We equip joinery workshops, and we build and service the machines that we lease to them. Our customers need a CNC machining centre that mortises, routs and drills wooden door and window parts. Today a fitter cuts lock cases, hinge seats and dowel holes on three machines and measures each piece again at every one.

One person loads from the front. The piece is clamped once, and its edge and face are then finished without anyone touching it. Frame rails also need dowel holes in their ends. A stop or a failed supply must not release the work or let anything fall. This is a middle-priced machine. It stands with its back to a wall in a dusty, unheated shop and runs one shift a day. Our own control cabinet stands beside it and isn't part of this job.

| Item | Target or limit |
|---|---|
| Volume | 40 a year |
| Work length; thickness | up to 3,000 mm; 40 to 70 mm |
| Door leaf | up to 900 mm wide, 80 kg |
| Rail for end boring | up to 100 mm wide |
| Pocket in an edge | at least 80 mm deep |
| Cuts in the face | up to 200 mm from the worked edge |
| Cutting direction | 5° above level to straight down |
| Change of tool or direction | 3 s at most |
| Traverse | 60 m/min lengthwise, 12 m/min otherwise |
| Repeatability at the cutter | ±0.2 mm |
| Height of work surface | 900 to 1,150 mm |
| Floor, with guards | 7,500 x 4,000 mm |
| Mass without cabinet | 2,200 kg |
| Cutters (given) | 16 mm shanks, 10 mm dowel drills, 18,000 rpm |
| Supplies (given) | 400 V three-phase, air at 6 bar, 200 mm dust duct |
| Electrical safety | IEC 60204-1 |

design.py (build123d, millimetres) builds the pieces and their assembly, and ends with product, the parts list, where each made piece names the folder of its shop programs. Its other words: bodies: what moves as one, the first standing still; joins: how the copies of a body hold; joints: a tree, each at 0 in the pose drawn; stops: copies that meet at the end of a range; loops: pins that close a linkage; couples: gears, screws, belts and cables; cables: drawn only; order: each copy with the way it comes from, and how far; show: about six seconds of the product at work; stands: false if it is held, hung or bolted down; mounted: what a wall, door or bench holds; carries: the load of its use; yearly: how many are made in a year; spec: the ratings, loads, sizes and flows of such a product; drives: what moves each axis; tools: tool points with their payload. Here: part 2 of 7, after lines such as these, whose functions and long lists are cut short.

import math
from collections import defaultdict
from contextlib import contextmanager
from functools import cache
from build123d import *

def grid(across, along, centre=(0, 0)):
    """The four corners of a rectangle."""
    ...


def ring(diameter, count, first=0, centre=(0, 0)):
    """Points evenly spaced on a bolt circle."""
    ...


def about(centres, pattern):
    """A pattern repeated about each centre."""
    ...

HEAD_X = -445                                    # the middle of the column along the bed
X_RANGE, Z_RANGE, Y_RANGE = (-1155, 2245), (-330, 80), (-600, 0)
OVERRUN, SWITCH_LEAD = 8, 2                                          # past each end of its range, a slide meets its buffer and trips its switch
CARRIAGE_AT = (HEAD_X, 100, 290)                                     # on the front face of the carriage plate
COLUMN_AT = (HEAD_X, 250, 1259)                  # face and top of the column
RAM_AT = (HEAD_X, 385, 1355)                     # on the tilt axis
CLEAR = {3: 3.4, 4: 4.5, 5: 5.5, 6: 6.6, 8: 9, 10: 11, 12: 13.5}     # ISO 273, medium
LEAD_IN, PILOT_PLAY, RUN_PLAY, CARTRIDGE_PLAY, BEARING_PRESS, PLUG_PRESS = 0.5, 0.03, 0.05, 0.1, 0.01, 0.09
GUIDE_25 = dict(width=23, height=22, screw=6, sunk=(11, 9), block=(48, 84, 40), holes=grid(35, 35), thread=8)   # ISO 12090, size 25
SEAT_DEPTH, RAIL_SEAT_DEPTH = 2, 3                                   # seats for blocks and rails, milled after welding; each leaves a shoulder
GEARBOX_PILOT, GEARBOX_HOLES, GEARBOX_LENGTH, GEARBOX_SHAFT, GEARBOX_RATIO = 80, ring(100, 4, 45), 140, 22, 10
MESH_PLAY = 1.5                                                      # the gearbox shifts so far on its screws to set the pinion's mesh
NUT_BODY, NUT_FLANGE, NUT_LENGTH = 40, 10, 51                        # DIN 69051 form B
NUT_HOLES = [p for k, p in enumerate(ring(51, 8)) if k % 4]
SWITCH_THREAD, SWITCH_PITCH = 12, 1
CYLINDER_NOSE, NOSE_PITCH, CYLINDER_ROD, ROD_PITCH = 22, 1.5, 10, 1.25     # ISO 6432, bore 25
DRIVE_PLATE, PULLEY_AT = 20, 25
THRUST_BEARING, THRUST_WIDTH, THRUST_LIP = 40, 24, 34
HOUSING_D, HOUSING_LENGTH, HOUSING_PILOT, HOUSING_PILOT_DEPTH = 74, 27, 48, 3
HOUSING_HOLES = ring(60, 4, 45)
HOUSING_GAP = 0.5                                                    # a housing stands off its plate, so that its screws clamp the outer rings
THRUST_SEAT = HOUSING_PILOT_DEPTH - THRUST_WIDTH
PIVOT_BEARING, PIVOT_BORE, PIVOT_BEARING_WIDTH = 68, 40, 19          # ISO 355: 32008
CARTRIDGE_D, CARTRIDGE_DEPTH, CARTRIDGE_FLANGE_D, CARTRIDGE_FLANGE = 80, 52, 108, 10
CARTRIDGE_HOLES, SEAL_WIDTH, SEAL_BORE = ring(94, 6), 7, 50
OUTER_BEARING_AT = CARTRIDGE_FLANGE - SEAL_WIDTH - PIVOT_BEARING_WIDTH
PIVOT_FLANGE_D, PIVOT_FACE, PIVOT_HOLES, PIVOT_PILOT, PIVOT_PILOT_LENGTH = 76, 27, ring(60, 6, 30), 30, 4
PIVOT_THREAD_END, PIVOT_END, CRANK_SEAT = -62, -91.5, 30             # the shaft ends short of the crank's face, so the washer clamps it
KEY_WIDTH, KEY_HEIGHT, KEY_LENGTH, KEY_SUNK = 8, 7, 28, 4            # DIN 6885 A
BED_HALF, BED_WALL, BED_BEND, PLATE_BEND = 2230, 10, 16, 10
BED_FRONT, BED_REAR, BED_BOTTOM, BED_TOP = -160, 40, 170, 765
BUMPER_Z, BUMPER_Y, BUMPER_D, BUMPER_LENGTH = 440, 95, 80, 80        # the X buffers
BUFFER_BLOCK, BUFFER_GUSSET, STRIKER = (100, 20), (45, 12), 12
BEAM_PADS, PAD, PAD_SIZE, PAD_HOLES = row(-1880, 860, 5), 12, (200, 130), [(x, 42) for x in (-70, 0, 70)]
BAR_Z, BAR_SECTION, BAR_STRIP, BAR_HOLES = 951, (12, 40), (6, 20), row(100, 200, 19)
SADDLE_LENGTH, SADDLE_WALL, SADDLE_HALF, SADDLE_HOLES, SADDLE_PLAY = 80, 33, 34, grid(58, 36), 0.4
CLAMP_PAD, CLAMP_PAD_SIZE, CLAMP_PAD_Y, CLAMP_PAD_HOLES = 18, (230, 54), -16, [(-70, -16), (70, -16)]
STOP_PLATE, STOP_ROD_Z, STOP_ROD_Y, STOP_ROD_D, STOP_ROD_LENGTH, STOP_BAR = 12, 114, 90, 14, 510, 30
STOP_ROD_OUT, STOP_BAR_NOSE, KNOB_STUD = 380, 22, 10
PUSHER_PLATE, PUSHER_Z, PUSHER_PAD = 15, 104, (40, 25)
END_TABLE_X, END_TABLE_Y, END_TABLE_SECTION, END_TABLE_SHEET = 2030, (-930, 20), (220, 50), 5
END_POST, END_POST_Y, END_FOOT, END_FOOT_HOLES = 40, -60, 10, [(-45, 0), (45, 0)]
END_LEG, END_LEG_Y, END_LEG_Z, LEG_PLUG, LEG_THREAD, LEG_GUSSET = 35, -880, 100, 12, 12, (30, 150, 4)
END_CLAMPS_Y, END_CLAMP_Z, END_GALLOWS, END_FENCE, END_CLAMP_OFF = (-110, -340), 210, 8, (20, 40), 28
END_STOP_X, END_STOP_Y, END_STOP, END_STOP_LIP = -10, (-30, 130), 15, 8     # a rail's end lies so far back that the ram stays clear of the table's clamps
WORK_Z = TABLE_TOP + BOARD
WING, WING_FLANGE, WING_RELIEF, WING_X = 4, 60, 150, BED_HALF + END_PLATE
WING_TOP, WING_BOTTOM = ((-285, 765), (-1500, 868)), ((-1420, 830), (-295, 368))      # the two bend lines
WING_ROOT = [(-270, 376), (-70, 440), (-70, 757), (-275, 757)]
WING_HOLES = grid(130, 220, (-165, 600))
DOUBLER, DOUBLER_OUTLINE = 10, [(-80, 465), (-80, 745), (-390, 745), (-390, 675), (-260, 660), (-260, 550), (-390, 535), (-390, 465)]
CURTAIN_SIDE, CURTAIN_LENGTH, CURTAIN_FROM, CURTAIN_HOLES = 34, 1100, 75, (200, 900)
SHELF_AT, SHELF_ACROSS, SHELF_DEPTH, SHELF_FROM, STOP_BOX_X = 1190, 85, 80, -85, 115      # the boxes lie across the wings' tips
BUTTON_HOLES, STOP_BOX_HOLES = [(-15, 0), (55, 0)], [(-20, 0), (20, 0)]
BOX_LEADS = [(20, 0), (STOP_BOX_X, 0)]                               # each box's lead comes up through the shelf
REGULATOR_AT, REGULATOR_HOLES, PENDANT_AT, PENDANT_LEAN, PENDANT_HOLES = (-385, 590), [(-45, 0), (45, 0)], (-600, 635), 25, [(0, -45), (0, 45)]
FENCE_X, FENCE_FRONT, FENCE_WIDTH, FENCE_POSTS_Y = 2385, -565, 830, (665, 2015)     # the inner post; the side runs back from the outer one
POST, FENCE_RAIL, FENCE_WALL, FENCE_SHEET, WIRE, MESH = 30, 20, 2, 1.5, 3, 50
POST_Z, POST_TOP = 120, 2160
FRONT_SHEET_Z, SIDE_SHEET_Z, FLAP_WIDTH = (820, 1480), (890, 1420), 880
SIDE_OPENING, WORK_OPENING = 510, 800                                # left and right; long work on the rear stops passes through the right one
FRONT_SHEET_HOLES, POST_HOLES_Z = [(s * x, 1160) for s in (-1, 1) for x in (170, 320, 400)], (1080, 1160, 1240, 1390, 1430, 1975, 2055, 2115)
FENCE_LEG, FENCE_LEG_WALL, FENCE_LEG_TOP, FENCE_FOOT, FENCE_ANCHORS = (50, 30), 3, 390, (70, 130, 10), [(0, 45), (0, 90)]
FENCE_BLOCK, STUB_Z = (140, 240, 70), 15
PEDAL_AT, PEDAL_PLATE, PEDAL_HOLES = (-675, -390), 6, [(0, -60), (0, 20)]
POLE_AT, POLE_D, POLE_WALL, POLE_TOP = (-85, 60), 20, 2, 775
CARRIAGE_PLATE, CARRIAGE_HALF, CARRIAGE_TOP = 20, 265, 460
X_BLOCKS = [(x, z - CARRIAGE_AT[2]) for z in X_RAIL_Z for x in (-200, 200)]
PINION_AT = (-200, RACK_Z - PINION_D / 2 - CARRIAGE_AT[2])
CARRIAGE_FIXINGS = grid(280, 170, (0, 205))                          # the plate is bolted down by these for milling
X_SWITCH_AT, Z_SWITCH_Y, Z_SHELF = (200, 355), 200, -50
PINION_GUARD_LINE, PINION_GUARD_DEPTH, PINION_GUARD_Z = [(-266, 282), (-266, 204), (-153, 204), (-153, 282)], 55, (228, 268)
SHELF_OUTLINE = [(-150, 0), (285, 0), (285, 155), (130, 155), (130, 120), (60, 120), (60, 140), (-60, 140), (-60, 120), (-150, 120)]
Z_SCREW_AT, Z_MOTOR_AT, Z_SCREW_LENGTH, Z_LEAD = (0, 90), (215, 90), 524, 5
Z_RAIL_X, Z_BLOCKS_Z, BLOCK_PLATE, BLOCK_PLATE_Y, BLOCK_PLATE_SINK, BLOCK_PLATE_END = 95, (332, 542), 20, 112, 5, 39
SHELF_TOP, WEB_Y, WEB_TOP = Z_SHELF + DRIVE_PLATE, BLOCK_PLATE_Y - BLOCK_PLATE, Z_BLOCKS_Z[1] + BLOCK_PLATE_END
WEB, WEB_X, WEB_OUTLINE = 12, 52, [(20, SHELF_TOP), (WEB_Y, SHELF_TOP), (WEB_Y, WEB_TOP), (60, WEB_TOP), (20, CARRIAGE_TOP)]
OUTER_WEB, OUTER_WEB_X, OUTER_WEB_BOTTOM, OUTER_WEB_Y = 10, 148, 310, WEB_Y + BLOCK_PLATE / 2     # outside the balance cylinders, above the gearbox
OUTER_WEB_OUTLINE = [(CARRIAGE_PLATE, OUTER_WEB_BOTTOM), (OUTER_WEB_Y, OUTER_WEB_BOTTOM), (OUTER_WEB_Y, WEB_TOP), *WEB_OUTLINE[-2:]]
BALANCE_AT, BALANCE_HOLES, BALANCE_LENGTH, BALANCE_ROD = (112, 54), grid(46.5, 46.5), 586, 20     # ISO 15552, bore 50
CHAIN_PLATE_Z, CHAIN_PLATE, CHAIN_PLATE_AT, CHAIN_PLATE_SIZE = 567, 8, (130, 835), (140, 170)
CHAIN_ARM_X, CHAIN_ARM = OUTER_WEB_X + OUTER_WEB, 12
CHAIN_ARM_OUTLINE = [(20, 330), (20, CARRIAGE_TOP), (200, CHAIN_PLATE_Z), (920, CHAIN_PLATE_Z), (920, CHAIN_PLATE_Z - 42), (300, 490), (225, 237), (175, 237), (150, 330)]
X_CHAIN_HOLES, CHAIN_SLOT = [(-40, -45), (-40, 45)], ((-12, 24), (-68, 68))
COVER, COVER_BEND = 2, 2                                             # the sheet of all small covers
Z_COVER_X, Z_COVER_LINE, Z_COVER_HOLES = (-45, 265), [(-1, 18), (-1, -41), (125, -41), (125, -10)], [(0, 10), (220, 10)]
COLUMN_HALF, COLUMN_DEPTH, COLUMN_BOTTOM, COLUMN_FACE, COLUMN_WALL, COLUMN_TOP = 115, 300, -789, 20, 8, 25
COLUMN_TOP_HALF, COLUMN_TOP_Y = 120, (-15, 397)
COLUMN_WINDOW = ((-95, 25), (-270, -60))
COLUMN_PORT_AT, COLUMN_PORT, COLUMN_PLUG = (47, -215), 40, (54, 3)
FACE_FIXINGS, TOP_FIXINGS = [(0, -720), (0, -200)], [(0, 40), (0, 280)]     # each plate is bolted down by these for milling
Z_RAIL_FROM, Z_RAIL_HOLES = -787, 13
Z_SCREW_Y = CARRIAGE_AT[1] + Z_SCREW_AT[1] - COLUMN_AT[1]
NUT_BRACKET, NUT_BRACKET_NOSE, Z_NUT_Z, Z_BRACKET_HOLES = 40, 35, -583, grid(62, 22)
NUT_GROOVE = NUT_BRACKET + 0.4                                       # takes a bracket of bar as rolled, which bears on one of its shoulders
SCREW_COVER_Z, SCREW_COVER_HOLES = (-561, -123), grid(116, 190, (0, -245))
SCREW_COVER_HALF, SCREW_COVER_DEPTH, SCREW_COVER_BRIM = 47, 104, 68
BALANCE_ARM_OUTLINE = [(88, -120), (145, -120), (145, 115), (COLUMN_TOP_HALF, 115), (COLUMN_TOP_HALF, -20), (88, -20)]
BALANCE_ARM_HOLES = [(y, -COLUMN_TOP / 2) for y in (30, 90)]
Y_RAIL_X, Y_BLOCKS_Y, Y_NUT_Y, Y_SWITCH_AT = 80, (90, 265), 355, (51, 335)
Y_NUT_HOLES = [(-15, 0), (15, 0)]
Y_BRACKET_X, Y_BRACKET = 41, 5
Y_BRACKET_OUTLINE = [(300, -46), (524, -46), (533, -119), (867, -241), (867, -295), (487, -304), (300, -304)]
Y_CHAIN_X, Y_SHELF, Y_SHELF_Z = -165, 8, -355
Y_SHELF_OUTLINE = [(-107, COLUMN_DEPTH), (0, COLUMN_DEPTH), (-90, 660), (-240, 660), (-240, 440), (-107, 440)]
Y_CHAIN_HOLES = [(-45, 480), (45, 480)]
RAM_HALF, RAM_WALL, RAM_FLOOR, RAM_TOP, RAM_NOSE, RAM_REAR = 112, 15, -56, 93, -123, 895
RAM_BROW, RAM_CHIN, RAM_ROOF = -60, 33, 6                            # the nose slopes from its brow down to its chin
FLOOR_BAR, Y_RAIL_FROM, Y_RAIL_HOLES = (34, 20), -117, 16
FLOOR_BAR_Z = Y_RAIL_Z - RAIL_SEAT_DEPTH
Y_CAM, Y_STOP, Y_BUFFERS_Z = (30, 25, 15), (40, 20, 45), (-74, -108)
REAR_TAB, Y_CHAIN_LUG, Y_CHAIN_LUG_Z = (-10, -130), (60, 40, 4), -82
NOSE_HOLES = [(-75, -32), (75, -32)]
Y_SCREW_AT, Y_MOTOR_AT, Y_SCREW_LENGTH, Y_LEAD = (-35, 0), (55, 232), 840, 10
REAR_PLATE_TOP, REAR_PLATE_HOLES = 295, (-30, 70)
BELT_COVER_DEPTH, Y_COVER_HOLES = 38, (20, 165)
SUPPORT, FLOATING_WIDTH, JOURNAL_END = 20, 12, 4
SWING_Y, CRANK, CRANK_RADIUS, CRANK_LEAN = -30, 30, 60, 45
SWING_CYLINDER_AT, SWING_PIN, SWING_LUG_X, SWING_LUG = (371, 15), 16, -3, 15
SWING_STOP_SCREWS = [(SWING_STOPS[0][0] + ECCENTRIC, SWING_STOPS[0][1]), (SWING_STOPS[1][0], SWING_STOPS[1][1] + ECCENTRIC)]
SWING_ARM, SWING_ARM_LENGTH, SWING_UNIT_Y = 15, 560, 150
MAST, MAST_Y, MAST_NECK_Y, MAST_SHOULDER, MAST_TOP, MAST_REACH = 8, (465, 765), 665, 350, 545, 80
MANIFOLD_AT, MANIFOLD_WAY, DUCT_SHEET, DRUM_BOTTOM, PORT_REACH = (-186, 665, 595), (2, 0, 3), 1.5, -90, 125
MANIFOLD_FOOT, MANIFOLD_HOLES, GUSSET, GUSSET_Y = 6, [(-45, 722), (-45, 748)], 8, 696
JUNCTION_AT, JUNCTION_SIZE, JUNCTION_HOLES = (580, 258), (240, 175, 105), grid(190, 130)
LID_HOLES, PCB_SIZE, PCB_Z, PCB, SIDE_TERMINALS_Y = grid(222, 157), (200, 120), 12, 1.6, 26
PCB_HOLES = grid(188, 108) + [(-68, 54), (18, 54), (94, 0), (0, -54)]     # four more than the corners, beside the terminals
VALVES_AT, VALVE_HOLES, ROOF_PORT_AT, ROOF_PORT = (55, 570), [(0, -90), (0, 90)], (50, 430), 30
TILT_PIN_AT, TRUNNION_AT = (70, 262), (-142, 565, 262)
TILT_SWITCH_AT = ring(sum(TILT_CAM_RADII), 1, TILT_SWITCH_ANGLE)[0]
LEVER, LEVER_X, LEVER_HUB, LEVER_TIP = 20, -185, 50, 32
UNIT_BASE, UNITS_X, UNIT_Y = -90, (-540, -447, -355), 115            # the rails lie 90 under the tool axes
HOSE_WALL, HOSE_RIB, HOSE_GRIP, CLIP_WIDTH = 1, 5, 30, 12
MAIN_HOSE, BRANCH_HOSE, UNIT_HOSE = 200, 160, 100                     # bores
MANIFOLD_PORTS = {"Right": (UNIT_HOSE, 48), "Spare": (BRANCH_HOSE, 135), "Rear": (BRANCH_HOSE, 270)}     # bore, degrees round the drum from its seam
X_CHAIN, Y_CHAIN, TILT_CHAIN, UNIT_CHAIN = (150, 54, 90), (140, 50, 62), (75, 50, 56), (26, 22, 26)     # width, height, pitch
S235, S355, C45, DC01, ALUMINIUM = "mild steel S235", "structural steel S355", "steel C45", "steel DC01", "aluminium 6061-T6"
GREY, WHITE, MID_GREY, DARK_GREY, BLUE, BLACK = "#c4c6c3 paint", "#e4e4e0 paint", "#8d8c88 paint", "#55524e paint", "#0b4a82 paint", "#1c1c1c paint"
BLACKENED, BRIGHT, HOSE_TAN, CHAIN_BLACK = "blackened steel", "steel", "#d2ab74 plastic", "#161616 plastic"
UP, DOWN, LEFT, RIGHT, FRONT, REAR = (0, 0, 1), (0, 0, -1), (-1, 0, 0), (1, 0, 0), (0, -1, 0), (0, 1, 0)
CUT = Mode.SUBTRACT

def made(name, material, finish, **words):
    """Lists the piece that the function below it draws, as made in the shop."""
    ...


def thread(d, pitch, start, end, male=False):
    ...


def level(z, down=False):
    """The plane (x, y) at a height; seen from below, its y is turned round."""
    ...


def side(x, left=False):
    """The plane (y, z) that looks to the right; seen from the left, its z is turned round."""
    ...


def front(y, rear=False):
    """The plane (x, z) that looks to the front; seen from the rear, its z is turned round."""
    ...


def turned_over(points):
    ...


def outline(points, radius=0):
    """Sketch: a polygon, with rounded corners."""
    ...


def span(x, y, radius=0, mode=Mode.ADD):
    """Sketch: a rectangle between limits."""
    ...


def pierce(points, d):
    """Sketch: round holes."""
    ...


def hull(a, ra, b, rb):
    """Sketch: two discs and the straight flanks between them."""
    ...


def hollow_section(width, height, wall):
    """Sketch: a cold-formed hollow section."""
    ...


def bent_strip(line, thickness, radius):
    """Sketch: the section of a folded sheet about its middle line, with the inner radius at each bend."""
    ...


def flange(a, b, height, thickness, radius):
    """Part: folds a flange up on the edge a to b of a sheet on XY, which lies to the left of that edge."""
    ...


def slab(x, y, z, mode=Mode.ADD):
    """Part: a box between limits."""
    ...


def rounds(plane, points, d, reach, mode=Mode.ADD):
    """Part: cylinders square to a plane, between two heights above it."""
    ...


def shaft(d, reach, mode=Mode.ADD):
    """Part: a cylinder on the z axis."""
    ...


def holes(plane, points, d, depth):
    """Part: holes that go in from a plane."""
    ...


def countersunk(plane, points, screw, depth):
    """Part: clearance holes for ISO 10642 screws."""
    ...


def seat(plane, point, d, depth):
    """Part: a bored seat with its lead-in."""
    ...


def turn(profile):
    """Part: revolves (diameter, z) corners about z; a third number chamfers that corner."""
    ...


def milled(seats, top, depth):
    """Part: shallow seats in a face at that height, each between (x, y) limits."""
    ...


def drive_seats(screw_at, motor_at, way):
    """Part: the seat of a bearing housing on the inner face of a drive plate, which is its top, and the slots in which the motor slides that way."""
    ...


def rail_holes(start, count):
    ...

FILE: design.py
@made("Clamp pad", "plywood", "maple")
def make_clamp_pad():
    with BuildPart() as part:
        with BuildSketch():
            with Locations((0, -CLAMP_PAD_Y)):
                RectangleRounded(*CLAMP_PAD_SIZE, 8)
            pierce(turned_over(CLAMP_PAD_HOLES), 3)
        extrude(amount=CLAMP_PAD)
    return part.part


def upright(top, thickness, hole=None):
    """A plate that stands on a saddle's face."""
    with BuildPart() as part:
        with BuildSketch():
            half = SADDLE_LENGTH / 2
            outline([(-half, -SADDLE_HALF), (half, -SADDLE_HALF), (half, SADDLE_HALF), (22, SADDLE_HALF + 20), (22, top),
                     (-22, top), (-22, SADDLE_HALF + 20), (-half, SADDLE_HALF)], 3)
            pierce(SADDLE_HOLES, CLEAR[6])
            if hole:
                pierce([(0, PUSHER_Z)], hole)
        extrude(amount=thickness)
    return part.part


@made("Rear stop", S235, BLACKENED)
def make_rear_stop():
    return upright(WORK_Z - BAR_Z + 12, STOP_PLATE)


@made("Stop upright", S235, BLACKENED)
def make_stop_upright():
    return upright(STOP_ROD_Z + STOP_BAR / 2 + 6, STOP_PLATE)


@made("Pusher upright", S235, WHITE)
def make_pusher_upright():
    return upright(PUSHER_Z + 24, PUSHER_PLATE, CYLINDER_NOSE)


@made("Stop bar", S235, BLACKENED)
def make_stop_bar():
    half = STOP_BAR / 2
    with BuildPart() as part:
        slab((-half, half), (0, STOP_ROD_Y + STOP_BAR_NOSE), (-half, half))
        holes(side(half), [(STOP_ROD_Y, 0)], STOP_ROD_D + 0.2, STOP_BAR)
        holes(front(STOP_ROD_Y + STOP_BAR_NOSE, rear=True), [(0, 0)], 8, STOP_BAR_NOSE)
    return part.part


@made("Stop rod", "alloy steel 42CrMo4", BLACKENED)
def make_stop_rod():
    with BuildPart() as part:
        shaft(STOP_ROD_D, (0, STOP_ROD_LENGTH))
        holes(level(0, down=True), [(0, 0)], 6, KNOB_STUD + 6)
    return part.part


@made("Pusher pad", "acetal (POM)", "#202020 plastic", threads=[thread(CYLINDER_ROD, ROD_PITCH, (0, 0, 0), (0, 0, 18))])
def make_pusher_pad():
    d, length = PUSHER_PAD
    with BuildPart() as part:
        turn([(0, 0), (d, 0, 1), (d, length, 2), (0, length)])
        holes(level(0, down=True), [(0, 0)], CYLINDER_ROD, 18)
    return part.part


# ================================================================ End-boring table, about the middle line of its top
# A rail lies along the fence with its end to the rear. The swing unit bores it, with a drill in its collet, and reaches as far as the fence's face.
SWING_TOOL_X = RAM_HALF + PIVOT_FACE + SWING_ARM - UNIT_BASE
END_FENCE_X = HEAD_X + X_RANGE[1] + SWING_TOOL_X - END_TABLE_X
END_CLAMP_X = END_FENCE_X - END_CLAMP_OFF


@made("End table", S235, WHITE)
def make_end_table():
    (width, height), half = END_TABLE_SECTION, END_TABLE_SHEET / 2
    x = width / 2 - half
    with BuildPart() as part:
        with BuildSketch(front(END_TABLE_Y[1])):
            bent_strip([(-x, -height), (-x, -half), (x, -half), (x, -height)], END_TABLE_SHEET, END_TABLE_SHEET)
        extrude(amount=END_TABLE_Y[1] - END_TABLE_Y[0])
    return part.part


@made("End fence", S235, WHITE)
def make_end_fence():
    with BuildPart() as part:
        slab((0, END_FENCE[0]), (END_TABLE_Y[0], END_CLAMPS_Y[0] + 40), (0, END_FENCE[1]))
    return part.part


@made("End gallows", S235, WHITE)
def make_end_gallows():
    """Carries one of the end table's clamps."""
    x, top = END_TABLE_SECTION[0] / 2 + END_GALLOWS / 2, END_CLAMP_Z - END_GALLOWS / 2
    with BuildPart() as part:
        with BuildSketch(Plane.XZ):
            bent_strip([(x, -END_TABLE_SECTION[1]), (x, top), (END_CLAMP_X - 25, top)], END_GALLOWS, PLATE_BEND)
        extrude(amount=30, both=True)
        holes(level(END_CLAMP_Z), [(END_CLAMP_X, 0)], CYLINDER_NOSE, END_GALLOWS)
    return part.part


@made("End stop", S235, WHITE)
def make_end_stop():
    """A rail's end meets its lip, which is so low that the drill passes over it."""
    (root, face), top = END_STOP_Y, -END_TABLE_SHEET
    with BuildPart() as part:
        with BuildSketch():
            outline([(root, top), (face, top), (face, END_STOP_LIP), (face + 10, END_STOP_LIP), (face + 10, top - 20), (root, top - 20)])
        extrude(amount=END_STOP)
    return part.part


def square_tube(size, length):
    with BuildPart() as part:
        with BuildSketch():
            hollow_section(size, size, FENCE_WALL)
        extrude(amount=length)
    return part.part


@made("End leg", S235, WHITE)
def make_end_leg():
    return sleeve(END_LEG - 2 * FENCE_WALL, END_LEG, (0, WORK_Z - END_TABLE_SHEET - END_LEG_Z - LEG_PLUG))


@made("Leg plug", S235, WHITE)
def make_leg_plug():
    return sleeve(LEG_THREAD, END_LEG, (0, LEG_PLUG))


@made("Leg gusset", S235, WHITE)
def make_leg_gusset():
    width, height, thickness = LEG_GUSSET
    with BuildPart() as part:
        with BuildSketch():
            outline([(0, 0), (0, -height), (5, -height), (width, -END_TABLE_SECTION[1]), (width, 0)])
        extrude(amount=thickness)
    return part.part


@made("End post", S235, WHITE)
def make_end_post():
    return square_tube(END_POST, WORK_Z - END_TABLE_SHEET - END_FOOT - BED_TOP - PAD)


def end_foot(hole, thickness):
    with BuildPart() as part:
        with BuildSketch():
            RectangleRounded(124, 64, 6)
            pierce(END_FOOT_HOLES, hole)
        extrude(amount=thickness)
    return part.part


@made("End foot", S235, WHITE)
def make_end_foot():
    return end_foot(CLEAR[10], END_FOOT)


@made("End pad", S235, GREY)
def make_end_pad():
    return end_foot(10, PAD)


# ================================================================ Wings, fences and pedal
def on_flange(edge, along, across=0):
    """The plane on the outside of a wing's flange, at a distance along its bend line; x runs along it, y from the web to the lip."""
    a, b = map(Vector, edge)
    way = (b - a).normalized()
    out = way.cross(Vector(UP))
    return Plane(a + way * along + out * 2 * WING + Vector(0, 0, across), x_dir=way, z_dir=out)


CURTAIN_AT = math.dist(*WING_BOTTOM) - CURTAIN_FROM - CURTAIN_LENGTH
CURTAIN_ACROSS = WING_FLANGE - CURTAIN_SIDE / 2
PENDANT_SCREWS = [tuple(Vector(PENDANT_AT) + Vector(p).rotate(Axis.Z, PENDANT_LEAN))[:2] for p in PENDANT_HOLES]


def wing(fittings):
    """The left wing: a triangular web in (y, z) with two flanges, which carries the light curtain."""
    with BuildPart() as part:
        with BuildSketch():
            outline([*WING_TOP, (WING_TOP[1][0], 850), *WING_BOTTOM, *WING_ROOT])
            pierce(WING_HOLES, CLEAR[10])
            if fittings:
                pierce(about([REGULATOR_AT], REGULATOR_HOLES) + PENDANT_SCREWS, CLEAR[5])
        extrude(amount=WING)
        flange(*WING_TOP, WING_FLANGE, WING, WING)
        tip, root = map(Vector, WING_BOTTOM)
        flange(tip + (root - tip).normalized() * WING_RELIEF, root, WING_FLANGE, WING, WING)  # begins where the punch has room
        holes(on_flange(WING_BOTTOM, CURTAIN_AT, CURTAIN_ACROSS), [(x, 0) for x in CURTAIN_HOLES], CLEAR[5], WING)
    return part.part


@made("Left wing", S235, GREY)
def make_left_wing():
    return wing(fittings=True)


@made("Right wing", S235, GREY)
def make_right_wing():
    with BuildPart() as part:
        add(wing(fittings=False))
        mirror(about=Plane.XY, mode=Mode.REPLACE)
    return part.part


@made("Wing doubler", S235, GREY)
def make_wing_doubler():
    """Carries a knock on the wing past the ends of its flanges"""
    with BuildPart() as part:
        with BuildSketch():
            outline(DOUBLER_OUTLINE, 8)
            pierce(WING_HOLES, CLEAR[10])
        extrude(amount=DOUBLER)
    return part.part


STOP_SCREWS = about([(STOP_BOX_X, 0)], STOP_BOX_HOLES)


def shelf(end, screws, leads):
    with BuildPart() as part:
        with BuildSketch():
            span((SHELF_FROM, end), (-SHELF_DEPTH / 2, SHELF_DEPTH / 2), 6)
            pierce(screws, CLEAR[5])
            pierce(leads, 18)
        extrude(amount=WING)
    return part.part


@made("Button shelf", S235, GREY)
def make_button_shelf():
    return shelf(80, BUTTON_HOLES, BOX_LEADS[:1])


@made("Stop shelf", S235, GREY)
def make_stop_shelf():
    return shelf(STOP_BOX_X + 40, BUTTON_HOLES + STOP_SCREWS, BOX_LEADS)


FRONT_SPAN, SHORT_SPAN, LONG_SPAN = FENCE_WIDTH - POST, FENCE_POSTS_Y[0] - FENCE_FRONT - POST, FENCE_POSTS_Y[1] - FENCE_POSTS_Y[0] - POST


@made("Front post", S235, WHITE)
def make_front_post():
    with BuildPart() as part:
        add(square_tube(POST, POST_TOP - POST_Z))
        holes(side(POST / 2), [(0, z - POST_Z) for z in POST_HOLES_Z], CLEAR[8], POST)
    return part.part


@made("Side post", S235, WHITE)
def make_side_post():
    return square_tube(POST, POST_TOP - POST_Z)


@made("Post stub", S235, BLACK)
def make_post_stub():
    """Lengthens an outer post into its block."""
    return square_tube(POST, POST_Z - STUB_Z)


@made("Front rail", S235, WHITE)
def make_front_rail():
    return square_tube(FENCE_RAIL, FRONT_SPAN)


@made("Short rail", S235, WHITE)
def make_short_rail():
    return square_tube(FENCE_RAIL, SHORT_SPAN)


@made("Long rail", S235, WHITE)
def make_long_rail():
    return square_tube(FENCE_RAIL, LONG_SPAN)


def fence_sheet(width, z, points=()):
    with BuildPart() as part:
        with BuildSketch():
            span((-width / 2, width / 2), z, 3)
            if points:
                pierce(points, CLEAR[6])
        extrude(amount=FENCE_SHEET)
    return part.part


@made("Front sheet", DC01, GREY)
def make_front_sheet():
    return fence_sheet(FENCE_WIDTH, FRONT_SHEET_Z, FRONT_SHEET_HOLES)


@made("Side sheet", DC01, WHITE)
def make_side_sheet():
    return fence_sheet(SHORT_SPAN - SIDE_OPENING, SIDE_SHEET_Z)


@made("Flap sheet", DC01, WHITE)
def make_flap_sheet():
    return fence_sheet(SHORT_SPAN - WORK_OPENING, SIDE_SHEET_Z)


@made("Fence leg", S235, BLACK)
def make_fence_leg():
    with BuildPart() as part:
        with BuildSketch():
            hollow_section(*FENCE_LEG, FENCE_LEG_WALL)
        extrude(amount=FENCE_LEG_TOP - FENCE_FOOT[2])
    return part.part


@made("Fence foot", S235, BLACK)
def make_fence_foot():
    """The side posts are anchored through it"""
    with BuildPart() as part:
        with BuildSketch():
            span((-FENCE_FOOT[0] / 2, FENCE_FOOT[0] / 2), (-22, FENCE_FOOT[1] - 22), 6)
            pierce(FENCE_ANCHORS, CLEAR[10])
        extrude(amount=FENCE_FOOT[2])
    return part.part


@made("Pedal plate", S235, BLACK)
def make_pedal_plate():
    with BuildPart() as part:
        with BuildSketch():
            span((-115, 72), (-92, 160), 10)
        extrude(amount=PEDAL_PLATE)
        countersunk(level(0, down=True), turned_over(PEDAL_HOLES), 6, PEDAL_PLATE)
    return part.part


@made("Pedal pole", S235, BLACK)
def make_pedal_pole():
    with BuildPart() as part:
        shaft(POLE_D, (0, POLE_TOP - PEDAL_PLATE))
        shaft(POLE_D - 2 * POLE_WALL, (0, POLE_TOP - PEDAL_PLATE), CUT)
    return part.part


# ================================================================ X carriage: one weldment
Z_BLOCKS = [(x, z) for x in (-Z_RAIL_X, Z_RAIL_X) for z in Z_BLOCKS_Z]
BALANCES = [(s * BALANCE_AT[0], BALANCE_AT[1]) for s in (-1, 1)]
BLOCK_HALF = GUIDE_25["block"][0] / 2
X_BLOCK_SEATS = [((-CARRIAGE_HALF, CARRIAGE_HALF), (z - BLOCK_HALF - 2, z + BLOCK_HALF)) for _, z in X_BLOCKS[::2]]
Z_SWITCH_Z = COLUMN_AT[2] + COLUMN_BOTTOM + Z_RANGE[1] + SWITCH_LEAD - CARRIAGE_AT[2]


@made("Carriage plate", S235, GREY)
def make_carriage_plate():
    """It hangs on the X blocks by the shoulders of its two seats."""
    with BuildPart() as part:
        with BuildSketch():
            span((-CARRIAGE_HALF, CARRIAGE_HALF), (SHELF_TOP, CARRIAGE_TOP))
            chamfer(vertices().group_by(Axis.Y)[-1], 15)
            pierce(about(X_BLOCKS, GUIDE_25["holes"]), CLEAR[6])
            pierce([PINION_AT], GEARBOX_PILOT + 2 * MESH_PLAY)
            pierce(about([PINION_AT], GEARBOX_HOLES), 8 + 2 * MESH_PLAY)
            pierce(about(Z_BLOCKS[::2], GUIDE_25["holes"]), 16)  # a key reaches the lower Z blocks through these
            pierce(about([(0, PINION_AT[1])], Z_BRACKET_HOLES), 10)  # and the Z nut's bracket through these
            pierce([X_SWITCH_AT], SWITCH_THREAD)
            pierce(CARRIAGE_FIXINGS, CLEAR[8])
        extrude(amount=CARRIAGE_PLATE)
        milled(X_BLOCK_SEATS, CARRIAGE_PLATE, SEAT_DEPTH)
        holes(side(-CARRIAGE_HALF, left=True), [(z, -CARRIAGE_PLATE / 2) for z in PINION_GUARD_Z], 5, 13)
    return part.part


@made("Striker", S235, GREY)
def make_striker():
    """Meets an X buffer with the whole of its face."""
    return flat_bar(BUMPER_D, BUMPER_D, STRIKER)


@made("Pinion guard", DC01, GREY)
def make_pinion_guard():
    """A trough under the pinion, whose walls end close under the rack."""
    edge = side(-CARRIAGE_HALF - COVER, left=True)
    with BuildPart() as part:
        with BuildSketch(front(0)):
            bent_strip(PINION_GUARD_LINE, COVER, COVER_BEND)
        extrude(amount=PINION_GUARD_DEPTH)
        slab((-CARRIAGE_HALF - COVER, -CARRIAGE_HALF), (0, CARRIAGE_PLATE), (PINION_GUARD_Z[0] - 12, PINION_GUARD_LINE[0][1]))
        holes(edge, [(CARRIAGE_PLATE / 2, -z) for z in PINION_GUARD_Z], CLEAR[5], COVER)
    return part.part


@made("Carriage shelf", S235, GREY)
def make_carriage_shelf():
    with BuildPart() as part:
        with BuildSketch():
            outline(SHELF_OUTLINE, 4)
            pierce(about(BALANCES, BALANCE_HOLES), CLEAR[8])
        extrude(amount=DRIVE_PLATE)
        drive_seats(Z_SCREW_AT, Z_MOTOR_AT, RIGHT)
        holes(front(0), Z_COVER_HOLES, 5, 14)
    return part.part


@made("Carriage web", S235, GREY)
def make_carriage_web():
    with BuildPart() as part:
        with BuildSketch():
            outline(WEB_OUTLINE)
        extrude(amount=WEB)
    return part.part


@made("Outer web", S235, GREY)
def make_outer_web():
    """With a carriage web and a block plate, it closes a box round a balance cylinder"""
    with BuildPart() as part:
        with BuildSketch():
            outline(OUTER_WEB_OUTLINE)
        extrude(amount=OUTER_WEB)
    return part.part


BLOCK_PLATE_HOLES = about([(0, z - sum(Z_BLOCKS_Z) / 2) for z in Z_BLOCKS_Z], GUIDE_25["holes"])
BLOCK_PLATE_HALF, BLOCK_PLATE_X = (Z_BLOCKS_Z[1] - Z_BLOCKS_Z[0]) / 2 + BLOCK_PLATE_END, (WEB_X - Z_RAIL_X, OUTER_WEB_X - Z_RAIL_X)
Z_BLOCK_SEATS = [((-BLOCK_HALF, BLOCK_HALF + 5), (-BLOCK_PLATE_HALF, BLOCK_PLATE_HALF))]


@made("Block plate", S235, GREY)
def make_block_plate():
    """Carries two Z blocks, and on its upper end a buffer."""
    with BuildPart() as part:
        with BuildSketch():
            span(BLOCK_PLATE_X, (-BLOCK_PLATE_HALF, BLOCK_PLATE_HALF))
            pierce(BLOCK_PLATE_HOLES, CLEAR[6])
        extrude(amount=BLOCK_PLATE)
        holes(level(BLOCK_PLATE), BLOCK_PLATE_HOLES, 11, BLOCK_PLATE_SINK)
        milled(Z_BLOCK_SEATS, SEAT_DEPTH, SEAT_DEPTH)
        holes(front(-BLOCK_PLATE_HALF), [(0, BLOCK_PLATE / 2)], 8, 22)
        holes(front(BLOCK_PLATE_HALF, rear=True), [(0, -BLOCK_PLATE / 2)], 8, 22)
    return part.part


@made("Chain arm", S235, BLACK)
def make_chain_arm():
    with BuildPart() as part:
        with BuildSketch():
            outline(CHAIN_ARM_OUTLINE)
            pierce([(Z_SWITCH_Y, Z_SWITCH_Z)], SWITCH_THREAD)
        extrude(amount=CHAIN_ARM)
    return part.part


@made("Chain plate", S235, BLACK)
def make_chain_plate():
    with BuildPart() as part:
        with BuildSketch():
            RectangleRounded(*CHAIN_PLATE_SIZE, 6)
            pierce(X_CHAIN_HOLES, 6)
            span(*CHAIN_SLOT, 4, CUT)  # the cables drop through it
        extrude(amount=CHAIN_PLATE)
    return part.part


@made("Z belt cover", DC01, GREY)
def make_z_belt_cover():
    with BuildPart() as part:
        with BuildSketch(side(Z_COVER_X[0])):
            bent_strip(Z_COVER_LINE, COVER, COVER_BEND)
        extrude(amount=Z_COVER_X[1] - Z_COVER_X[0])
        holes(front(-COVER), Z_COVER_HOLES, CLEAR[5], COVER)
    return part.part


@made("Z cover end", DC01, GREY)
def make_z_cover_end():
    (front_y, _), (_, bottom), _, (rear_y, top) = Z_COVER_LINE
    with BuildPart() as part:
        with BuildSketch():
            span((front_y, rear_y), (bottom, top), COVER_BEND + COVER / 2)
        extrude(amount=COVER)
    return part.part


def housing(length, tail=()):
    """Clamps a pair of thrust bearings against its drive plate, which lies on z = 0."""
    pilot, face, nose = HOUSING_PILOT - PILOT_PLAY, -HOUSING_GAP, HOUSING_PILOT_DEPTH - HOUSING_GAP
    with BuildPart() as part:
        turn([(THRUST_BEARING, nose, LEAD_IN), (pilot, nose, LEAD_IN), (pilot, face), (HOUSING_D, face, LEAD_IN), (HOUSING_D, -length, 1),
              *(tail or [(THRUST_LIP, -length)]), (THRUST_LIP, THRUST_SEAT), (THRUST_BEARING, THRUST_SEAT)])
        holes(level(face), HOUSING_HOLES, 6, 18)
    return part.part


@made("Bearing housing", C45, BLACKENED)
def make_bearing_housing():
    return housing(HOUSING_LENGTH)


# ================================================================ Z column: one weldment
Y_BLOCKS = [(x, y) for x in (-Y_RAIL_X, Y_RAIL_X) for y in Y_BLOCKS_Y]
Y_NUT_SCREWS = about([(Y_SCREW_AT[0], Y_NUT_Y - NUT_BRACKET / 2)], Y_NUT_HOLES)
Z_NUT_SCREWS = about([(0, Z_NUT_Z - NUT_BRACKET / 2)], Z_BRACKET_HOLES)
FACE_SEATS = [((s * (Z_RAIL_X - GUIDE_25["width"] / 2), s * COLUMN_HALF), (COLUMN_BOTTOM, -COLUMN_TOP)) for s in (-1, 1)]
FACE_SEATS += [((-COLUMN_HALF, COLUMN_HALF), (Z_NUT_Z - NUT_GROOVE, Z_NUT_Z))]
TOP_SEATS = [((s * (Y_RAIL_X - BLOCK_HALF), s * COLUMN_TOP_HALF), COLUMN_TOP_Y) for s in (-1, 1)]
TOP_SEATS += [((-COLUMN_TOP_HALF, COLUMN_TOP_HALF), (Y_NUT_Y - NUT_GROOVE, Y_NUT_Y))]
Z_MARK = COLUMN_BOTTOM + Z_RANGE[1] - Z_RANGE[0] + 2 * SWITCH_LEAD


@made("Column face", S235, WHITE)
def make_column_face():
    """The groove for the nut's bracket is milled with the rails' seats, and takes the screw's thrust."""
    with BuildPart() as part:
        with BuildSketch():
            span((-COLUMN_HALF, COLUMN_HALF), (COLUMN_BOTTOM, -COLUMN_TOP))
            pierce([(x, z) for x in (-Z_RAIL_X, Z_RAIL_X) for z in rail_holes(Z_RAIL_FROM, Z_RAIL_HOLES)], 6)
            pierce(SCREW_COVER_HOLES, 5)
            pierce(Z_NUT_SCREWS, 8)
            pierce(FACE_FIXINGS, CLEAR[8])
        extrude(amount=COLUMN_FACE)
        milled(FACE_SEATS, COLUMN_FACE, SEAT_DEPTH)
    return part.part


@made("Column side", S235, GREY)
def make_column_side():
    """The Z switch sees it from its lower edge up to the window"""
    y = CARRIAGE_AT[1] + Z_SWITCH_Y - COLUMN_AT[1]
    with BuildPart() as part:
        with BuildSketch():
            span((COLUMN_FACE - SEAT_DEPTH, COLUMN_DEPTH), (COLUMN_BOTTOM, -COLUMN_TOP))
            pierce([(172, -203)], 22)  # for a lifting bar
            pierce([COLUMN_PORT_AT], COLUMN_PORT)
            span((y - 13, y + 13), (Z_MARK, Z_MARK + 30), 4, CUT)
        extrude(amount=COLUMN_WALL)
    return part.part


@made("Column back", S235, GREY)
def make_column_back():
    half = COLUMN_HALF - COLUMN_WALL
    with BuildPart() as part:
        with BuildSketch():
            span((-half, half), (COLUMN_BOTTOM, -COLUMN_TOP))
            span(*COLUMN_WINDOW, 25, CUT)  # a hand with a torque wrench reaches the Y blocks' screws through it
        extrude(amount=COLUMN_WALL)
    return part.part


@made("Column top", S235, WHITE)
def make_column_top():
    with BuildPart() as part:
        with BuildSketch():
            span((-COLUMN_TOP_HALF, COLUMN_TOP_HALF), COLUMN_TOP_Y, 4)
            pierce(about(Y_BLOCKS, GUIDE_25["holes"]), CLEAR[6])
            pierce(Y_NUT_SCREWS, CLEAR[8])
            pierce([Y_SWITCH_AT], SWITCH_THREAD)
            pierce(TOP_FIXINGS, CLEAR[8])
        extrude(amount=COLUMN_TOP)
        milled(TOP_SEATS, COLUMN_TOP, SEAT_DEPTH)
        edge = [(y, COLUMN_TOP + z) for y, z in BALANCE_ARM_HOLES]
        holes(side(COLUMN_TOP_HALF), edge, 8, 22)
        holes(side(-COLUMN_TOP_HALF, left=True), turned_over(edge), 8, 22)
    return part.part


@made("Y stop", S235, WHITE)
def make_y_stop():
    """The ram's front buffer meets it"""
    return flat_bar(*Y_STOP)


def nut_bracket(half, foot):
    """A block round a ball nut, which reaches foot to one side of it"""
    with BuildPart() as part:
        slab((-half, half), (-foot, NUT_BRACKET_NOSE), (0, NUT_BRACKET))
        seat(level(NUT_BRACKET), (0, 0), NUT_BODY, NUT_BRACKET)
        holes(level(NUT_BRACKET), NUT_HOLES, 6, 20)
    return part.part


@made("Z nut bracket", S235, BLACKENED)
def make_z_nut_bracket():
    """It finds its place along its groove with the nut behind the holes in the carriage plate, and is tightened through them."""
    with BuildPart() as part:
        add(nut_bracket(40, -Z_SCREW_Y))
        holes(front(Z_SCREW_Y), about([(0, NUT_BRACKET / 2)], Z_BRACKET_HOLES), CLEAR[8], NUT_BRACKET_NOSE - Z_SCREW_Y)
    return part.part


@made("Y nut bracket", S235, BLACKENED)
def make_y_nut_bracket():
    foot = RAM_AT[2] + Y_SCREW_AT[1] - COLUMN_AT[2] + SEAT_DEPTH
    with BuildPart() as part:
        add(nut_bracket(26, foot))
        holes(front(-foot), about([(0, NUT_BRACKET / 2)], Y_NUT_HOLES), 8, 22)
    return part.part


@made("Screw cover", DC01, WHITE)
def make_screw_cover():
    """The Z screw rises into it when the column comes down."""
    x, y, brim, face = SCREW_COVER_HALF, -SCREW_COVER_DEPTH, SCREW_COVER_BRIM, -SEAT_DEPTH - COVER / 2
    with BuildPart() as part:
        with BuildSketch(level(SCREW_COVER_Z[0])):
            bent_strip([(-brim, face), (-x, face), (-x, y), (x, y), (x, face), (brim, face)], COVER, COVER_BEND)
        extrude(amount=SCREW_COVER_Z[1] - SCREW_COVER_Z[0])
        holes(front(-SEAT_DEPTH - COVER), SCREW_COVER_HOLES, CLEAR[5], COVER)
    return part.part

@made("Screw cover lid", DC01, WHITE)
def make_screw_cover_lid():
    half = SCREW_COVER_HALF + COVER / 2
    with BuildPart() as part:
        with BuildSketch():
            span((-half, half), (-SCREW_COVER_DEPTH - COVER / 2, -SEAT_DEPTH - 0.5), 2 * COVER)
        extrude(amount=COVER)
    return part.part


BALANCE_ROD_AT = (BALANCE_AT[0], CARRIAGE_AT[1] + BALANCE_AT[1] - COLUMN_AT[1])
BALANCE_ARM_SIDE = BALANCE_ARM_OUTLINE[1][0]


@made("Balance arm", S235, BLACKENED)
def make_balance_arm():
    """The rod of a balance cylinder pushes up under it."""
    with BuildPart() as part:
        with BuildSketch():
            outline(BALANCE_ARM_OUTLINE, 3)
            pierce([BALANCE_ROD_AT], 16)
        extrude(amount=COLUMN_TOP)
        holes(side(BALANCE_ARM_SIDE), [(y, COLUMN_TOP + z) for y, z in BALANCE_ARM_HOLES], CLEAR[8], BALANCE_ARM_SIDE - COLUMN_TOP_HALF)
    return part.part


@made("Y chain bracket", S235, MID_GREY)
def make_y_chain_bracket():
    with BuildPart() as part:
        with BuildSketch():
            outline(Y_BRACKET_OUTLINE)
            pierce([(645, -190), (668, -220)], 14)  # for cable ties
        extrude(amount=Y_BRACKET)
    return part.part


@made("Y chain shelf", S235, MID_GREY)
def make_y_chain_shelf():
    with BuildPart() as part:
        with BuildSketch():
            outline(Y_SHELF_OUTLINE)
            pierce(about([(Y_CHAIN_X, 0)], Y_CHAIN_HOLES), 6)
        extrude(amount=Y_SHELF)
    return part.part


# ================================================================ Y ram: one weldment, open below
RAM_INSIDE = RAM_HALF - RAM_WALL
NOSE_WAY = Vector(0, RAM_BROW - RAM_NOSE, RAM_TOP - RAM_CHIN).normalized()
NOSE_SLOPE = Plane((0, RAM_BROW, RAM_TOP), x_dir=RIGHT, z_dir=Vector(RIGHT).cross(NOSE_WAY))


def on_slope(above, y=None, z=None):
    """(y, z) of the point at that y or z on a line that runs above the nose's slope."""
    start = NOSE_SLOPE.from_local_coords((0, 0, above))
    point = start + NOSE_WAY * ((y - start.Y) / NOSE_WAY.Y if z is None else (z - start.Z) / NOSE_WAY.Z)
    return point.Y, point.Z


def ram_side(pivot_y, outer):
    """A side of the ram in (y, z), with the seat of a pivot cartridge in its outer face."""
    with BuildPart() as part:
        with BuildSketch():
            outline([(RAM_NOSE, RAM_FLOOR), (RAM_REAR, RAM_FLOOR), (RAM_REAR, RAM_TOP), (RAM_BROW, RAM_TOP), (RAM_NOSE, RAM_CHIN)])
            fillet(vertices().filter_by(lambda v: v.X < 0 < v.Y), 2 * RAM_ROOF)
            pierce(about([(pivot_y, 0)], CARTRIDGE_HOLES), 6)
        extrude(amount=RAM_WALL)
        seat(outer, (pivot_y, 0), CARTRIDGE_D, RAM_WALL)
        holes(side(RAM_REAR), [(z, RAM_WALL / 2) for z in REAR_PLATE_HOLES], 8, 22)
    return part.part


@made("Ram left side", S235, WHITE)
def make_ram_left_side():
    with BuildPart() as part:
        add(ram_side(0, level(0, down=True)))
        holes(level(RAM_WALL), [TILT_SWITCH_AT], SWITCH_THREAD, RAM_WALL)
    return part.part


@made("Ram right side", S235, WHITE)
def make_ram_right_side():
    outer = level(RAM_WALL)
    with BuildPart() as part:
        add(ram_side(SWING_Y, outer))
        holes(outer, SWING_STOP_SCREWS, 10, RAM_WALL)
        holes(outer, [SWING_CYLINDER_AT], SWING_PIN, RAM_WALL)
    return part.part


Y_RAIL_SEATS = [((RAM_NOSE, RAM_REAR), (-GUIDE_25["width"] / 2, FLOOR_BAR[0] / 2))]


@made("Ram floor bar", S235, WHITE)
def make_ram_floor_bar():
    """The seat of one Y rail."""
    width, height = FLOOR_BAR
    with BuildPart() as part:
        with BuildSketch():
            span((RAM_NOSE, RAM_REAR), (-width / 2, width / 2))
            pierce([(y, 0) for y in rail_holes(Y_RAIL_FROM, Y_RAIL_HOLES)], 6)
        extrude(amount=height)
        milled(Y_RAIL_SEATS, RAIL_SEAT_DEPTH, RAIL_SEAT_DEPTH)
    return part.part


@made("Y cam", S235, WHITE)
def make_y_cam():
    """The Y switch finds one just past each end of the range"""
    return flat_bar(*Y_CAM)


@made("Ram roof", S235, WHITE)
def make_ram_roof():
    half = RAM_ROOF / 2
    with BuildPart() as part:
        with BuildSketch(Plane.YZ):
            bent_strip([(RAM_REAR, RAM_TOP - half), on_slope(-half, z=RAM_TOP - half), on_slope(-half, y=RAM_NOSE + 18)], RAM_ROOF, 8)
        extrude(amount=RAM_INSIDE, both=True)
        holes(NOSE_SLOPE, NOSE_HOLES, 6, RAM_ROOF)
        holes(level(RAM_TOP), about([VALVES_AT], VALVE_HOLES), 5, RAM_ROOF)
        holes(level(RAM_TOP), [ROOF_PORT_AT], ROOF_PORT, RAM_ROOF)  # for the swing cylinder's tubes and the switches' leads
    return part.part


@made("Nose cover", DC01, WHITE)
def make_nose_cover():
    y, half = RAM_NOSE - COVER / 2, COVER / 2
    with BuildPart() as part:
        with BuildSketch(Plane.YZ):
            bent_strip([(y, RAM_FLOOR), on_slope(half, y=y), on_slope(half, y=RAM_BROW - 6)], COVER, 4 * COVER)
        extrude(amount=RAM_HALF, both=True)
        holes(NOSE_SLOPE.offset(COVER), NOSE_HOLES, CLEAR[6], COVER)
    return part.part


@made("Screw support", S235, WHITE)
def make_screw_support():
    """The floating bearing of the Y screw slides in it, and a buffer stands on its tab"""
    x, z = Y_SCREW_AT[0], Y_BUFFERS_Z[0]
    with BuildPart() as part:
        with BuildSketch():
            span((-RAM_INSIDE, x + 24), (FLOOR_BAR_Z + FLOOR_BAR[1], 35))
            span((x - 20, x + 24), (z - 18, 0))
            pierce([(x, z)], 8)
        extrude(amount=SUPPORT)
        seat(level(0, down=True), Y_SCREW_AT, THRUST_BEARING, SUPPORT)
    return part.part


@made("Cylinder lug", S235, WHITE)
def make_cylinder_lug():
    """Hangs under the roof, and takes the swing cylinder's rear pin"""
    top = RAM_TOP - RAM_ROOF - SWING_CYLINDER_AT[1]
    with BuildPart() as part:
        with BuildSketch():
            outline([(-18, -18), (18, -18), (28, top), (-28, top)])
            pierce([(0, 0)], 12)
        extrude(amount=SWING_LUG)
    return part.part


REAR_PLATE_SCREWS = [(x, z) for x in (-RAM_HALF + RAM_WALL / 2, RAM_HALF - RAM_WALL / 2) for z in REAR_PLATE_HOLES]


def cover_threads(half, heights):
    """Part: the tapped holes for a belt cover in both edges of a drive plate."""
    edge = [(z, DRIVE_PLATE / 2) for z in heights]
    holes(side(half), edge, 5, 13)
    holes(side(-half, left=True), turned_over(edge), 5, 13)


@made("Y drive plate", S235, MID_GREY)
def make_y_drive_plate():
    """Its tab carries the rear buffer and the lug of the Y chain"""
    half = RAM_HALF + 4
    with BuildPart() as part:
        with BuildSketch():
            outline([(-half, REAR_TAB[1]), REAR_TAB, (REAR_TAB[0], RAM_FLOOR), (half, RAM_FLOOR), (half, REAR_PLATE_TOP), (-half, REAR_PLATE_TOP)], 3)
            pierce([(Y_SCREW_AT[0], Y_BUFFERS_Z[1])], 8)
            pierce(REAR_PLATE_SCREWS, CLEAR[8])
        extrude(amount=DRIVE_PLATE)
        drive_seats(Y_SCREW_AT, Y_MOTOR_AT, REAR)
        cover_threads(half, Y_COVER_HOLES)
    return part.part


Y_END_HOLES = [(x, 0) for x, _ in Y_CHAIN_HOLES]


@made("Y chain lug", S235, MID_GREY)
def make_y_chain_lug():
    """Holds the Y chain's moving end behind the ram, clear of the column at every stroke"""
    width, height, wall = Y_CHAIN_LUG
    with BuildPart() as part:
        with BuildSketch(side(-Y_CHAIN[0] / 2)):
            hollow_section(width, height, wall)
        extrude(amount=Y_CHAIN[0] + 35)
        holes(front(width / 2, rear=True), Y_END_HOLES, 6, wall + 1)
    return part.part


def belt_cover(half, z, screws):
    """A tray whose walls lie on the edges of a drive plate."""
    x, low, high = half - COVER_BEND, z[0] + COVER_BEND, z[1] - COVER_BEND
    relief, depth = COVER, BELT_COVER_DEPTH + COVER + DRIVE_PLATE
    with BuildPart() as part:
        with BuildSketch():
            span((-x, x), (low, high))
            for corner in grid(2 * x, high - low, (0, (low + high) / 2)):
                with Locations(corner):
                    Rectangle(2 * relief, 2 * relief, mode=CUT)
        extrude(amount=COVER)
        flange((x, low + relief), (x, high - relief), depth, COVER, COVER_BEND)
        flange((-x, high - relief), (-x, low + relief), depth, COVER, COVER_BEND)
        flange((x - relief, high), (-x + relief, high), depth - DRIVE_PLATE, COVER, COVER_BEND)
        flange((-x + relief, low), (x - relief, low), depth - DRIVE_PLATE, COVER, COVER_BEND)
        edge = [(y, depth - DRIVE_PLATE / 2) for y in screws]
        holes(side(half + COVER), edge, CLEAR[5], COVER)
        holes(side(-half - COVER, left=True), turned_over(edge), CLEAR[5], COVER)
    return part.part


@made("Y belt cover", DC01, GREY)
def make_y_belt_cover():
    return belt_cover(RAM_HALF + 4, (RAM_FLOOR, REAR_PLATE_TOP), Y_COVER_HOLES)


@made("Mast", S235, DARK_GREY)
def make_mast():
    """Carries the junction box and the dust manifold."""
    bend = MAST + PLATE_BEND
    with BuildPart() as part:
        with BuildSketch(Plane.YZ):
            outline([(MAST_Y[0], RAM_TOP), (MAST_Y[1], RAM_TOP), (MAST_Y[1], MAST_TOP - bend), (MAST_NECK_Y, MAST_TOP - bend),
                     (MAST_NECK_Y, MAST_SHOULDER), (MAST_Y[0], MAST_SHOULDER)])
            pierce(about([JUNCTION_AT], JUNCTION_HOLES), 5)
            pierce([TRUNNION_AT[1:]], 30)  # a key reaches the trunnion through it
        extrude(amount=-MAST)
        with BuildSketch(front(MAST_Y[1])):
            bent_strip([(-MAST / 2, MAST_TOP - bend - 1), (-MAST / 2, MAST_TOP - MAST / 2), (-MAST_REACH, MAST_TOP - MAST / 2)], MAST, PLATE_BEND)
        extrude(amount=MAST_Y[1] - MAST_NECK_Y)
        holes(level(MAST_TOP), MANIFOLD_HOLES, 8, MAST)
    return part.part


MANIFOLD = Plane(MANIFOLD_AT, x_dir=Vector(MANIFOLD_WAY).cross(Vector(REAR)), z_dir=MANIFOLD_WAY)
DUCT_END, TAN = PORT_REACH + HOSE_GRIP, "#b98f5c paint"


def port(name):
    """The plane on the drum's axis that looks out through a port."""
    return Plane((0, 0, 0), x_dir=UP, z_dir=ring(2, 1, MANIFOLD_PORTS[name][1])[0])


def mantle(blank, d):
    """The face of that diameter, from which a rolled sheet takes its thickness."""
    return blank.faces().filter_by(GeomType.CYLINDER).filter_by(lambda face: abs(2 * face.radius - d) < 0.01).sort_by(SortBy.AREA)[-1]


@made("Manifold drum", DC01, TAN)
def make_manifold_drum():
    """Gathers three branches into the main hose."""
    with BuildPart() as part:
        with BuildPart(mode=Mode.PRIVATE) as blank:
            shaft(MAIN_HOSE, (DRUM_BOTTOM, DUCT_END))
            for name, (bore, _) in MANIFOLD_PORTS.items():
                rounds(port(name), [(0, 0)], bore - 4 * DUCT_SHEET, (MAIN_HOSE / 4, MAIN_HOSE), CUT)
        thicken(mantle(blank, MAIN_HOSE), amount=-DUCT_SHEET)
    return part.part


def stub(bore):
    """A branch with a fish mouth, which sits on the drum; the drum's axis is x."""
    inside = bore - 2 * DUCT_SHEET
    with BuildPart() as part:
        with BuildPart(mode=Mode.PRIVATE) as blank:
            shaft(inside, (0, DUCT_END))
            rounds(Plane.YZ, [(0, 0)], MAIN_HOSE, (-bore, bore), CUT)
        thicken(mantle(blank, inside), amount=DUCT_SHEET)
    return part.part


@made("Branch stub", DC01, TAN)
def make_branch_stub():
    return stub(BRANCH_HOSE)


@made("Unit stub", DC01, TAN)
def make_unit_stub():
    return stub(UNIT_HOSE)


@made("Manifold bottom", DC01, TAN)
def make_manifold_bottom():
    with BuildPart() as part:
        shaft(MAIN_HOSE, (0, DUCT_SHEET))
    return part.part


@made("Manifold gusset", S235, TAN)
def make_manifold_gusset():
    """Its slanted edge lies along the drum."""
    across, foot = -math.sqrt((MAIN_HOSE / 2) ** 2 - (GUSSET_Y - MANIFOLD_AT[1]) ** 2), MAST_TOP + MANIFOLD_FOOT
    edge = [MANIFOLD.from_local_coords((across, 0, along)) for along in (PORT_REACH - 10, 20)]
    with BuildPart() as part:
        with BuildSketch():
            outline([(-MAST_REACH, foot), (-24, foot), (-24, foot + 50), *((p.X, p.Z) for p in edge)])
        extrude(amount=GUSSET)
    return part.part


@made("Manifold foot", S235, TAN)
def make_manifold_foot():
    with BuildPart() as part:
        with BuildSketch():
            span((-MAST_REACH, -20), (GUSSET_Y - 18, MAST_Y[1]), 3)
            pierce(MANIFOLD_HOLES, CLEAR[8])
        extrude(amount=MANIFOLD_FOOT)
    return part.part


@made("Distribution board", "FR4", "green")
def make_distribution_board():
    """Fuses the head's 24 V, drives the valves' coils, and gathers the switches"""
    with BuildPart() as part:
        with BuildSketch():
            Rectangle(*PCB_SIZE)
            pierce(PCB_HOLES, 3.2)
        extrude(amount=PCB)
    return part.part


# ================================================================ Pivots
@made("Pivot cartridge", C45, "#d8d6d0 paint")
def make_pivot_cartridge():
    d, inner = CARTRIDGE_D - CARTRIDGE_PLAY, PIVOT_BEARING_WIDTH - CARTRIDGE_DEPTH
    with BuildPart() as part:
        turn([(PIVOT_BEARING, CARTRIDGE_FLANGE, LEAD_IN), (CARTRIDGE_FLANGE_D, CARTRIDGE_FLANGE, 1), (CARTRIDGE_FLANGE_D, 0, LEAD_IN), (d, 0), (d, -CARTRIDGE_DEPTH, 1),
              (PIVOT_BEARING, -CARTRIDGE_DEPTH, LEAD_IN), (PIVOT_BEARING, inner), (61, inner), (61, OUTER_BEARING_AT), (PIVOT_BEARING, OUTER_BEARING_AT)])
        holes(level(CARTRIDGE_FLANGE), CARTRIDGE_HOLES, CLEAR[6], CARTRIDGE_FLANGE)
    return part.part


CRANK_Z = PIVOT_THREAD_END - CRANK / 2
KEY_Z = CRANK_Z + LEAD_IN


@made("Pivot shaft", "alloy steel 42CrMo4", BRIGHT)
def make_pivot_shaft():
    """Flange, seal land, two bearing seats, an M40x1.5 locknut thread and the crank's seat."""
    pilot, end, flange_back = PIVOT_PILOT - PILOT_PLAY, CRANK_SEAT - PILOT_PLAY, CARTRIDGE_FLANGE + 1
    top, shoulder = PIVOT_FACE + PIVOT_PILOT_LENGTH, CARTRIDGE_FLANGE - SEAL_WIDTH
    with BuildPart() as part:
        turn([(0, top), (pilot, top, LEAD_IN), (pilot, PIVOT_FACE), (PIVOT_FLANGE_D, PIVOT_FACE, LEAD_IN), (PIVOT_FLANGE_D, flange_back, LEAD_IN), (SEAL_BORE, flange_back),
              (SEAL_BORE, shoulder, 1), (PIVOT_BORE, shoulder), (PIVOT_BORE, PIVOT_THREAD_END, 1), (end, PIVOT_THREAD_END), (end, PIVOT_END, LEAD_IN), (0, PIVOT_END)])
        holes(level(PIVOT_FACE), PIVOT_HOLES, 8, PIVOT_FACE - flange_back)
        holes(level(PIVOT_END, down=True), [(0, 0)], 8, 22)
        with BuildSketch(Plane((end / 2 - KEY_SUNK, 0, KEY_Z), x_dir=UP, z_dir=RIGHT)):
            SlotOverall(KEY_LENGTH, KEY_WIDTH)
        extrude(amount=KEY_HEIGHT, mode=CUT)
    return part.part


SPACER = -LEVER_X - LEVER - RAM_HALF - PIVOT_FACE


@made("Pivot spacer", C45, BLACKENED)
def make_pivot_spacer():
    pilot, top = PIVOT_PILOT - PILOT_PLAY, SPACER + PIVOT_PILOT_LENGTH
    with BuildPart() as part:
        turn([(20, top), (pilot, top, LEAD_IN), (pilot, SPACER), (PIVOT_FLANGE_D, SPACER, LEAD_IN), (PIVOT_FLANGE_D, 0, LEAD_IN),
              (PIVOT_PILOT, 0, LEAD_IN), (PIVOT_PILOT, 6), (20, 6)])
        holes(level(SPACER), PIVOT_HOLES, CLEAR[8], SPACER)
    return part.part


CRANK_PIN, CRANK_KEYWAY = ring(2 * CRANK_RADIUS, 1, CRANK_LEAN)[0], CRANK_SEAT / 2 + 3.3


@made("Swing crank", C45, BLACKENED)
def make_swing_crank():
    with BuildPart() as part:
        with BuildSketch():
            hull((0, 0), 27, CRANK_PIN, 15)
            pierce([CRANK_PIN], SWING_PIN)
            pierce([(0, 0)], CRANK_SEAT)
            span((0, CRANK_KEYWAY), (-KEY_WIDTH / 2, KEY_WIDTH / 2), mode=CUT)
        extrude(amount=CRANK)
    return part.part


SWING_STOP_LENGTH = PIVOT_FACE + SWING_ARM
